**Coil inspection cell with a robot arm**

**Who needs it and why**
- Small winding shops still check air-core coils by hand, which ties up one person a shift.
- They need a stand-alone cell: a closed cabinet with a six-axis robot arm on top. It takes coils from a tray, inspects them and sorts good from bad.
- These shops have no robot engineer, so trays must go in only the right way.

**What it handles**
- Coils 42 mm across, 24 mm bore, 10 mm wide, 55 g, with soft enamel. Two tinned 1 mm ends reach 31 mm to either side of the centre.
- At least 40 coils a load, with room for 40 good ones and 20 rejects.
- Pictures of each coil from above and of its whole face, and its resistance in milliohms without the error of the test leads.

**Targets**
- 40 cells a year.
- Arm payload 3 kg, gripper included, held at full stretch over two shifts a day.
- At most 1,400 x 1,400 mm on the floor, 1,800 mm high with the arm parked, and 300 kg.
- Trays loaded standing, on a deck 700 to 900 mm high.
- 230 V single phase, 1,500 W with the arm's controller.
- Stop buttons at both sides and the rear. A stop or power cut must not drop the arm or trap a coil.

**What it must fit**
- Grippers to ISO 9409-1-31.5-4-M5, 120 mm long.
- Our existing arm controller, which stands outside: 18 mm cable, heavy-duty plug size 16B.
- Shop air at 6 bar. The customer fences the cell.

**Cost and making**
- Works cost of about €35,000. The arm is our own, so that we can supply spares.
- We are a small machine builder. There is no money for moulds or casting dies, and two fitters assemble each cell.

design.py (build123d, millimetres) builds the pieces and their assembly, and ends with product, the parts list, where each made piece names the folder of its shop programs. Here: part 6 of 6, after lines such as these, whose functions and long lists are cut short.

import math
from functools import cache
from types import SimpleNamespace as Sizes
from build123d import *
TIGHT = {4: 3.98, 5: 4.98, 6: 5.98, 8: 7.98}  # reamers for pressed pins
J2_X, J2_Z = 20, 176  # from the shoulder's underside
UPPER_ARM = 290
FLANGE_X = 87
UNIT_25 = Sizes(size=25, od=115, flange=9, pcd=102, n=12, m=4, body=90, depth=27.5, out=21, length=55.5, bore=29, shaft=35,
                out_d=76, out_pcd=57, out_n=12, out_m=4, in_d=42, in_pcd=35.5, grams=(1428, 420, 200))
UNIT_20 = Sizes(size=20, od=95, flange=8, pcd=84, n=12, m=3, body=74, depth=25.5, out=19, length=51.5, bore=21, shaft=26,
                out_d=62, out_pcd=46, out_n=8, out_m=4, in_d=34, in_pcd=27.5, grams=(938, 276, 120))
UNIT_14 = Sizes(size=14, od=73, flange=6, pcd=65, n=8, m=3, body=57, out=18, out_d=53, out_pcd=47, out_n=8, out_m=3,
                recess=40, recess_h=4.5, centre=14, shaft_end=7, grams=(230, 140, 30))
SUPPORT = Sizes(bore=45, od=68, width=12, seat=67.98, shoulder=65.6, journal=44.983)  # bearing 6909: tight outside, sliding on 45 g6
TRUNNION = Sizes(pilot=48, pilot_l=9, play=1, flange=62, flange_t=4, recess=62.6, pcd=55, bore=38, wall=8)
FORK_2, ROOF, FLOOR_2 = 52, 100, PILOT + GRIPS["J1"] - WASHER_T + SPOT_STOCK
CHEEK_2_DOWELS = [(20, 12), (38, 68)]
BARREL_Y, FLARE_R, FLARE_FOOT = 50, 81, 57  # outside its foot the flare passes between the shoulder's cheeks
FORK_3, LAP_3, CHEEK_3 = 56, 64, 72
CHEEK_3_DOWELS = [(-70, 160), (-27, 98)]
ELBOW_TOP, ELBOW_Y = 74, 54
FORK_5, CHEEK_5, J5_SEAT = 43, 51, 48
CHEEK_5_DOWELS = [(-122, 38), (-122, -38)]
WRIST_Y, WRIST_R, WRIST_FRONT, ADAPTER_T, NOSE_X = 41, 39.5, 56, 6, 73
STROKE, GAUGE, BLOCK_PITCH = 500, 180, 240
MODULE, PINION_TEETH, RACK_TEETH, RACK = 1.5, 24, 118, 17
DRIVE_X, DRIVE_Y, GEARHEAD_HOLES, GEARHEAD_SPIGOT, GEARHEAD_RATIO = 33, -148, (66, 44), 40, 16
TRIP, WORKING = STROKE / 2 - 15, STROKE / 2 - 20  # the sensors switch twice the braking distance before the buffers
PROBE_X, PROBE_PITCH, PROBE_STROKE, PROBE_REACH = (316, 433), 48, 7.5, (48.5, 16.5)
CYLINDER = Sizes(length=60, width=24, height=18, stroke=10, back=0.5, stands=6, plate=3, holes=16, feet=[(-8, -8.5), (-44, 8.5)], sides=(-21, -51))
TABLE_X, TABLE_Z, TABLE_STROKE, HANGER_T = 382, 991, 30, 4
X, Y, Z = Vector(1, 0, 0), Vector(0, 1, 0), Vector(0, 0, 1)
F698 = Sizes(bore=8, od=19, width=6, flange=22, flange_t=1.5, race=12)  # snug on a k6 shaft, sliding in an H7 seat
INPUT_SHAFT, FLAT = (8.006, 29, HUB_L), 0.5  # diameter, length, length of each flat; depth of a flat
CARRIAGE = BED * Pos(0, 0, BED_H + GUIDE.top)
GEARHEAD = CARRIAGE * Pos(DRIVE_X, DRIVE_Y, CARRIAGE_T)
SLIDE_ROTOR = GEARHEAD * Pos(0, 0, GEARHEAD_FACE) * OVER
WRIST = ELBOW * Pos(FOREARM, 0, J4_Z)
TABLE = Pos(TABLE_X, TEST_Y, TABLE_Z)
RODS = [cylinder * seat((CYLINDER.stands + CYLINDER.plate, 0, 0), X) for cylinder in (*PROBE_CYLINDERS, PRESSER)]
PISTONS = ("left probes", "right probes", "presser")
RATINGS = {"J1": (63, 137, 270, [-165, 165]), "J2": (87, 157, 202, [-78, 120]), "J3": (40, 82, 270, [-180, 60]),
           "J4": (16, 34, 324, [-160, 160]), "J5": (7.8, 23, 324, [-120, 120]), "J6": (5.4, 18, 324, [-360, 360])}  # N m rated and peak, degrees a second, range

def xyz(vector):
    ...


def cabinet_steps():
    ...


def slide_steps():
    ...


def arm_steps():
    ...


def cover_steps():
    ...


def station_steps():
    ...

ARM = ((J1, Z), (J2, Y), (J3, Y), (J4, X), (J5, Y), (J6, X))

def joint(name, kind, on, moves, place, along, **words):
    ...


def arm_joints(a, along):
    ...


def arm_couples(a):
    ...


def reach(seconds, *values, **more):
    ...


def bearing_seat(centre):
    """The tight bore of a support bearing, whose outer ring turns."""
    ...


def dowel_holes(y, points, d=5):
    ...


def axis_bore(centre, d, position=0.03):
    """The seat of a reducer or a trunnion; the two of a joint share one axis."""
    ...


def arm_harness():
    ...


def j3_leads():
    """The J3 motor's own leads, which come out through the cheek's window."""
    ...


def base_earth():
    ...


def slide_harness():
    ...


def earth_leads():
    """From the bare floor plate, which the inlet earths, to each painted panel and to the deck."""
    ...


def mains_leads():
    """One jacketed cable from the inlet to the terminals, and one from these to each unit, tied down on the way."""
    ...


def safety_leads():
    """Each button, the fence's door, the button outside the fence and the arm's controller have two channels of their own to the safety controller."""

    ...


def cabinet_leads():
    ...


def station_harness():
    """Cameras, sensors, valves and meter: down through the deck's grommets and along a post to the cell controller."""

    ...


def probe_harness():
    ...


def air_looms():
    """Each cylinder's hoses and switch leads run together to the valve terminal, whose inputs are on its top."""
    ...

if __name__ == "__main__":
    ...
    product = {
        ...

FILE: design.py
        "joints": [
            joint("slide", "slide", "frame", "carriage", CARRIAGE, Y, range=[-STROKE / 2, STROKE / 2]),
            joint("slide pinion", "hinge", "carriage", "slide pinion", GEARHEAD, Z),
            joint("Slide rotor", "hinge", "carriage", "Slide rotor", SLIDE_ROTOR, Z),
            *(one for a, along in ARM for one in arm_joints(a, along)),  # the controller's zones keep the arm off the portal and the deck
            # A force and a sense probe pinch each tinned end of the coil at the end of these ranges, and the last 2 mm of the cylinders' stroke press their plungers in
            joint("left probes", "slide", "frame", "left probes", RODS[0], X, range=[-CYLINDER.back, PROBE_STROKE]),
            joint("right probes", "slide", "frame", "right probes", RODS[1], -X, range=[-CYLINDER.back, PROBE_STROKE]),
            joint("table", "slide", "frame", "table", TABLE, -X, range=[0, TABLE_STROKE]),
            joint("presser", "slide", "table", "presser", RODS[2], -Z, range=[-CYLINDER.back, 3]),  # it stalls on the coil
        ],
        "stops": [{"joint": "slide", "at": s * STROKE / 2, "between": ["Buffer block-3", f"End buffer-{k}"]} for s, k in ((-1, 1), (1, 2))],
        "couples": [
            # The pinion runs bare: like the arm, it needs the site's fence round the cell
            {"follows": "slide pinion", "drive": "slide", "ratio": -360 / (math.pi * MODULE * PINION_TEETH), "between": ["Pinion-1", "Rack-1"]},
            {"follows": "Slide rotor", "drive": "slide pinion", "ratio": GEARHEAD_RATIO, "between": ["Gearhead input-1", "Gearhead output-1"], "unit": True},
            *(one for a, _ in ARM for one in arm_couples(a)),
        ],
        "drives": [
            {"joint": "slide", "by": ["Slide stator-1", "Slide rotor-1"], "rated": 255, "peak": 700, "speed": 500},
            *({"joint": n, "by": [f"{n} stator-1", f"{n} rotor-1"], "rated": rated, "peak": peak, "speed": speed, "brake": True}
              for n, (rated, peak, speed, _) in RATINGS.items()),
            *({"joint": name, "by": [f"Cylinder-{k}", f"Piston rod-{k}"], "rated": 30, "peak": 36, "speed": 100} for k, name in enumerate(PISTONS, 1)),
            {"joint": "table", "by": ["Slide table body-1", "Slide table-1"], "rated": 45, "peak": 52, "speed": 150},
        ],
        "tools": [{"on": "Tool flange-1", "at": xyz(WRIST.position + X * FLANGE_X), "payload_kg": 3}],
        # Rails: 230 V 6 A from the inlet's breaker through the terminals to the servo drive and the supply; 24 V 6.5 A from the supply to the safety controller and the cell
        # controller, whose fused ports feed the light, the three sensors, the valve terminal with its seven switches and the meter, and the cameras by PoE; 3.6 V from the battery board to the arm's encoders.
        # Stop: the three buttons, the fence's door and the button outside it (guard socket, with the reset) and the arm's pendant (link socket) each open two channels of the safety
        # controller. It at once stops the arm's controller, cuts the valves' 24 V and has the drive brake the slide (7 mm, 0.03 s); 0.2 s later it opens
        # both safe torque off channels. Without mains the drive's dynamic brake shorts the motor.
        # Slide: motor (200 V, 1.1 A, 3.9 A peak) and encoder (5 V) on the servo drive, through the energy chain.
        # Arm: the six motors (200 V; 2.8, 2.8, 1.6, 1.1, 0.8 and 0.8 A), their brakes (24 V, 0.3 A) and encoders (5 V, screened) and the user socket end at
        # the base connector. Their drivers and brake outputs are in the arm's own controller, which is left out with its cable: that runs back to the clamp on the
        # connector plate's arm, and on to a festoon on the site's rear fence. The network socket gives it each coil's verdict, the pocket and the slide's position.
        # Earth: from the inlet through the terminals to the bare floor plate, and on to each panel and the deck; from the base connector's leading contact to the base, and
        # by an AWG20 wire to the motor in each link.
        # Air: 5 bar from the regulator to the valves, one hose to each cylinder and two to the table. Without power the cylinders vent and their springs draw
        # probes and presser clear; the table vents on both sides and can be pushed aside by hand. The arm enters only with pressure, table open, presser up and both probes back.
        "harnesses": [arm_harness(), *j3_leads(), base_earth(), slide_harness(), *mains_leads(), *earth_leads(), *cabinet_leads(), *safety_leads(), station_harness(), probe_harness(), *air_looms()],
        "order": cabinet_steps() + slide_steps() + station_steps() + arm_steps() + cover_steps(),
        "show": [
            reach(0.9, -60, -154, 45, 5, 0, 40, 90, table=TABLE_STROKE),
            reach(0.6, -60, -154, 94, -17, 0, 13, 154),  # over the feed tray
            reach(0.5, 40, -140, 25, 10, 0, 55, 90),
            reach(0.8, WORKING, -8, 25, 0, 90, 60, 0),
            reach(0.7, WORKING, -8, 86, 7, 0, -72, -90),  # at the open fixture
            reach(0.3, WORKING, -8, 80, 25, 0, -84, -90),
            {"move": {"table": 0}, "seconds": 0.3},
            {"move": {"left probes": PROBE_STROKE, "right probes": PROBE_STROKE, "presser": 3}, "seconds": 0.2},
            {"move": {"left probes": 0, "right probes": 0, "presser": 0}, "seconds": 0.2},
            {"move": {"table": TABLE_STROKE}, "seconds": 0.3},
            reach(0.3, WORKING, -8, 86, 7, 0, -72, -90),
            reach(0.6, WORKING, -8, 15, -20, 0, -20, 0),
            reach(1.1, -WORKING, 0, 15, -20, -90, 60, 90),
            reach(0.7, -WORKING, 0, 91, 0, 0, -1, 180),  # over the output tray
            reach(0.6, -WORKING, 0, 10, 0, 0, 0, 90, table=0),
            reach(0.6, 0, 0, 0, 0, 0, 0, 0),
        ],
        "tolerances": {
            "Shoulder": {"features": [axis_bore((J2_X, -FORK_2 - 4, J2_Z), TRUNNION.pilot), *dowel_holes(FORK_2 - 3, CHEEK_2_DOWELS, TIGHT[5])]},
            "Shoulder cheek": {"features": [axis_bore((J2_X, FORK_2 + 3, J2_Z), UNIT_25.body), *dowel_holes(FORK_2 + 3, CHEEK_2_DOWELS[:1])]},
            "Upper arm": {"features": [bearing_seat((0, 6 - BARREL_Y, 0)), axis_bore((0, LAP_3, UPPER_ARM), UNIT_20.body, 0.04), *dowel_holes(3 - LAP_3, CHEEK_3_DOWELS, TIGHT[5])]},
            "Upper arm cheek": {"features": [axis_bore((0, -FORK_3 - 4, UPPER_ARM), TRUNNION.pilot), *dowel_holes(3 - CHEEK_3, CHEEK_3_DOWELS[:1])]},
            "Elbow housing": {"features": [bearing_seat((0, 6 - ELBOW_Y, 0))]},
            "Forearm": {"features": [axis_bore((0, J5_SEAT - 3, 0), UNIT_14.body), *dowel_holes(3 - FORK_5, CHEEK_5_DOWELS, TIGHT[5])]},
            "Forearm cheek": {"features": [axis_bore((0, -FORK_5 - 4, 0), TRUNNION.pilot), *dowel_holes(3 - CHEEK_5, CHEEK_5_DOWELS[:1])]},
            "Wrist body": {"features": [bearing_seat((0, 6 - WRIST_Y, 0))]},
            "Trunnion": {"features": [{"at": [SUPPORT.journal / 2, 0, -TRUNNION.pilot_l - 6], "size": "js6", "ra": 0.8}]},
            "J5 input cap": {"features": [{"at": [0, 0, 0], "d": F698.od, "size": "H7", "ra": 1.6}]},
            "J5 input shaft": {"features": [{"at": [INPUT_SHAFT[0] / 2, 0, INPUT_SHAFT[1] / 2], "size": "js6", "ra": 0.8}]},
        },
        "spec": {"grams": 250000, "size": [None, None, 1605], "volts": 230, "watts": 1500, "mates": [["Tool flange-1", "PCD 31.5"]]},
    }
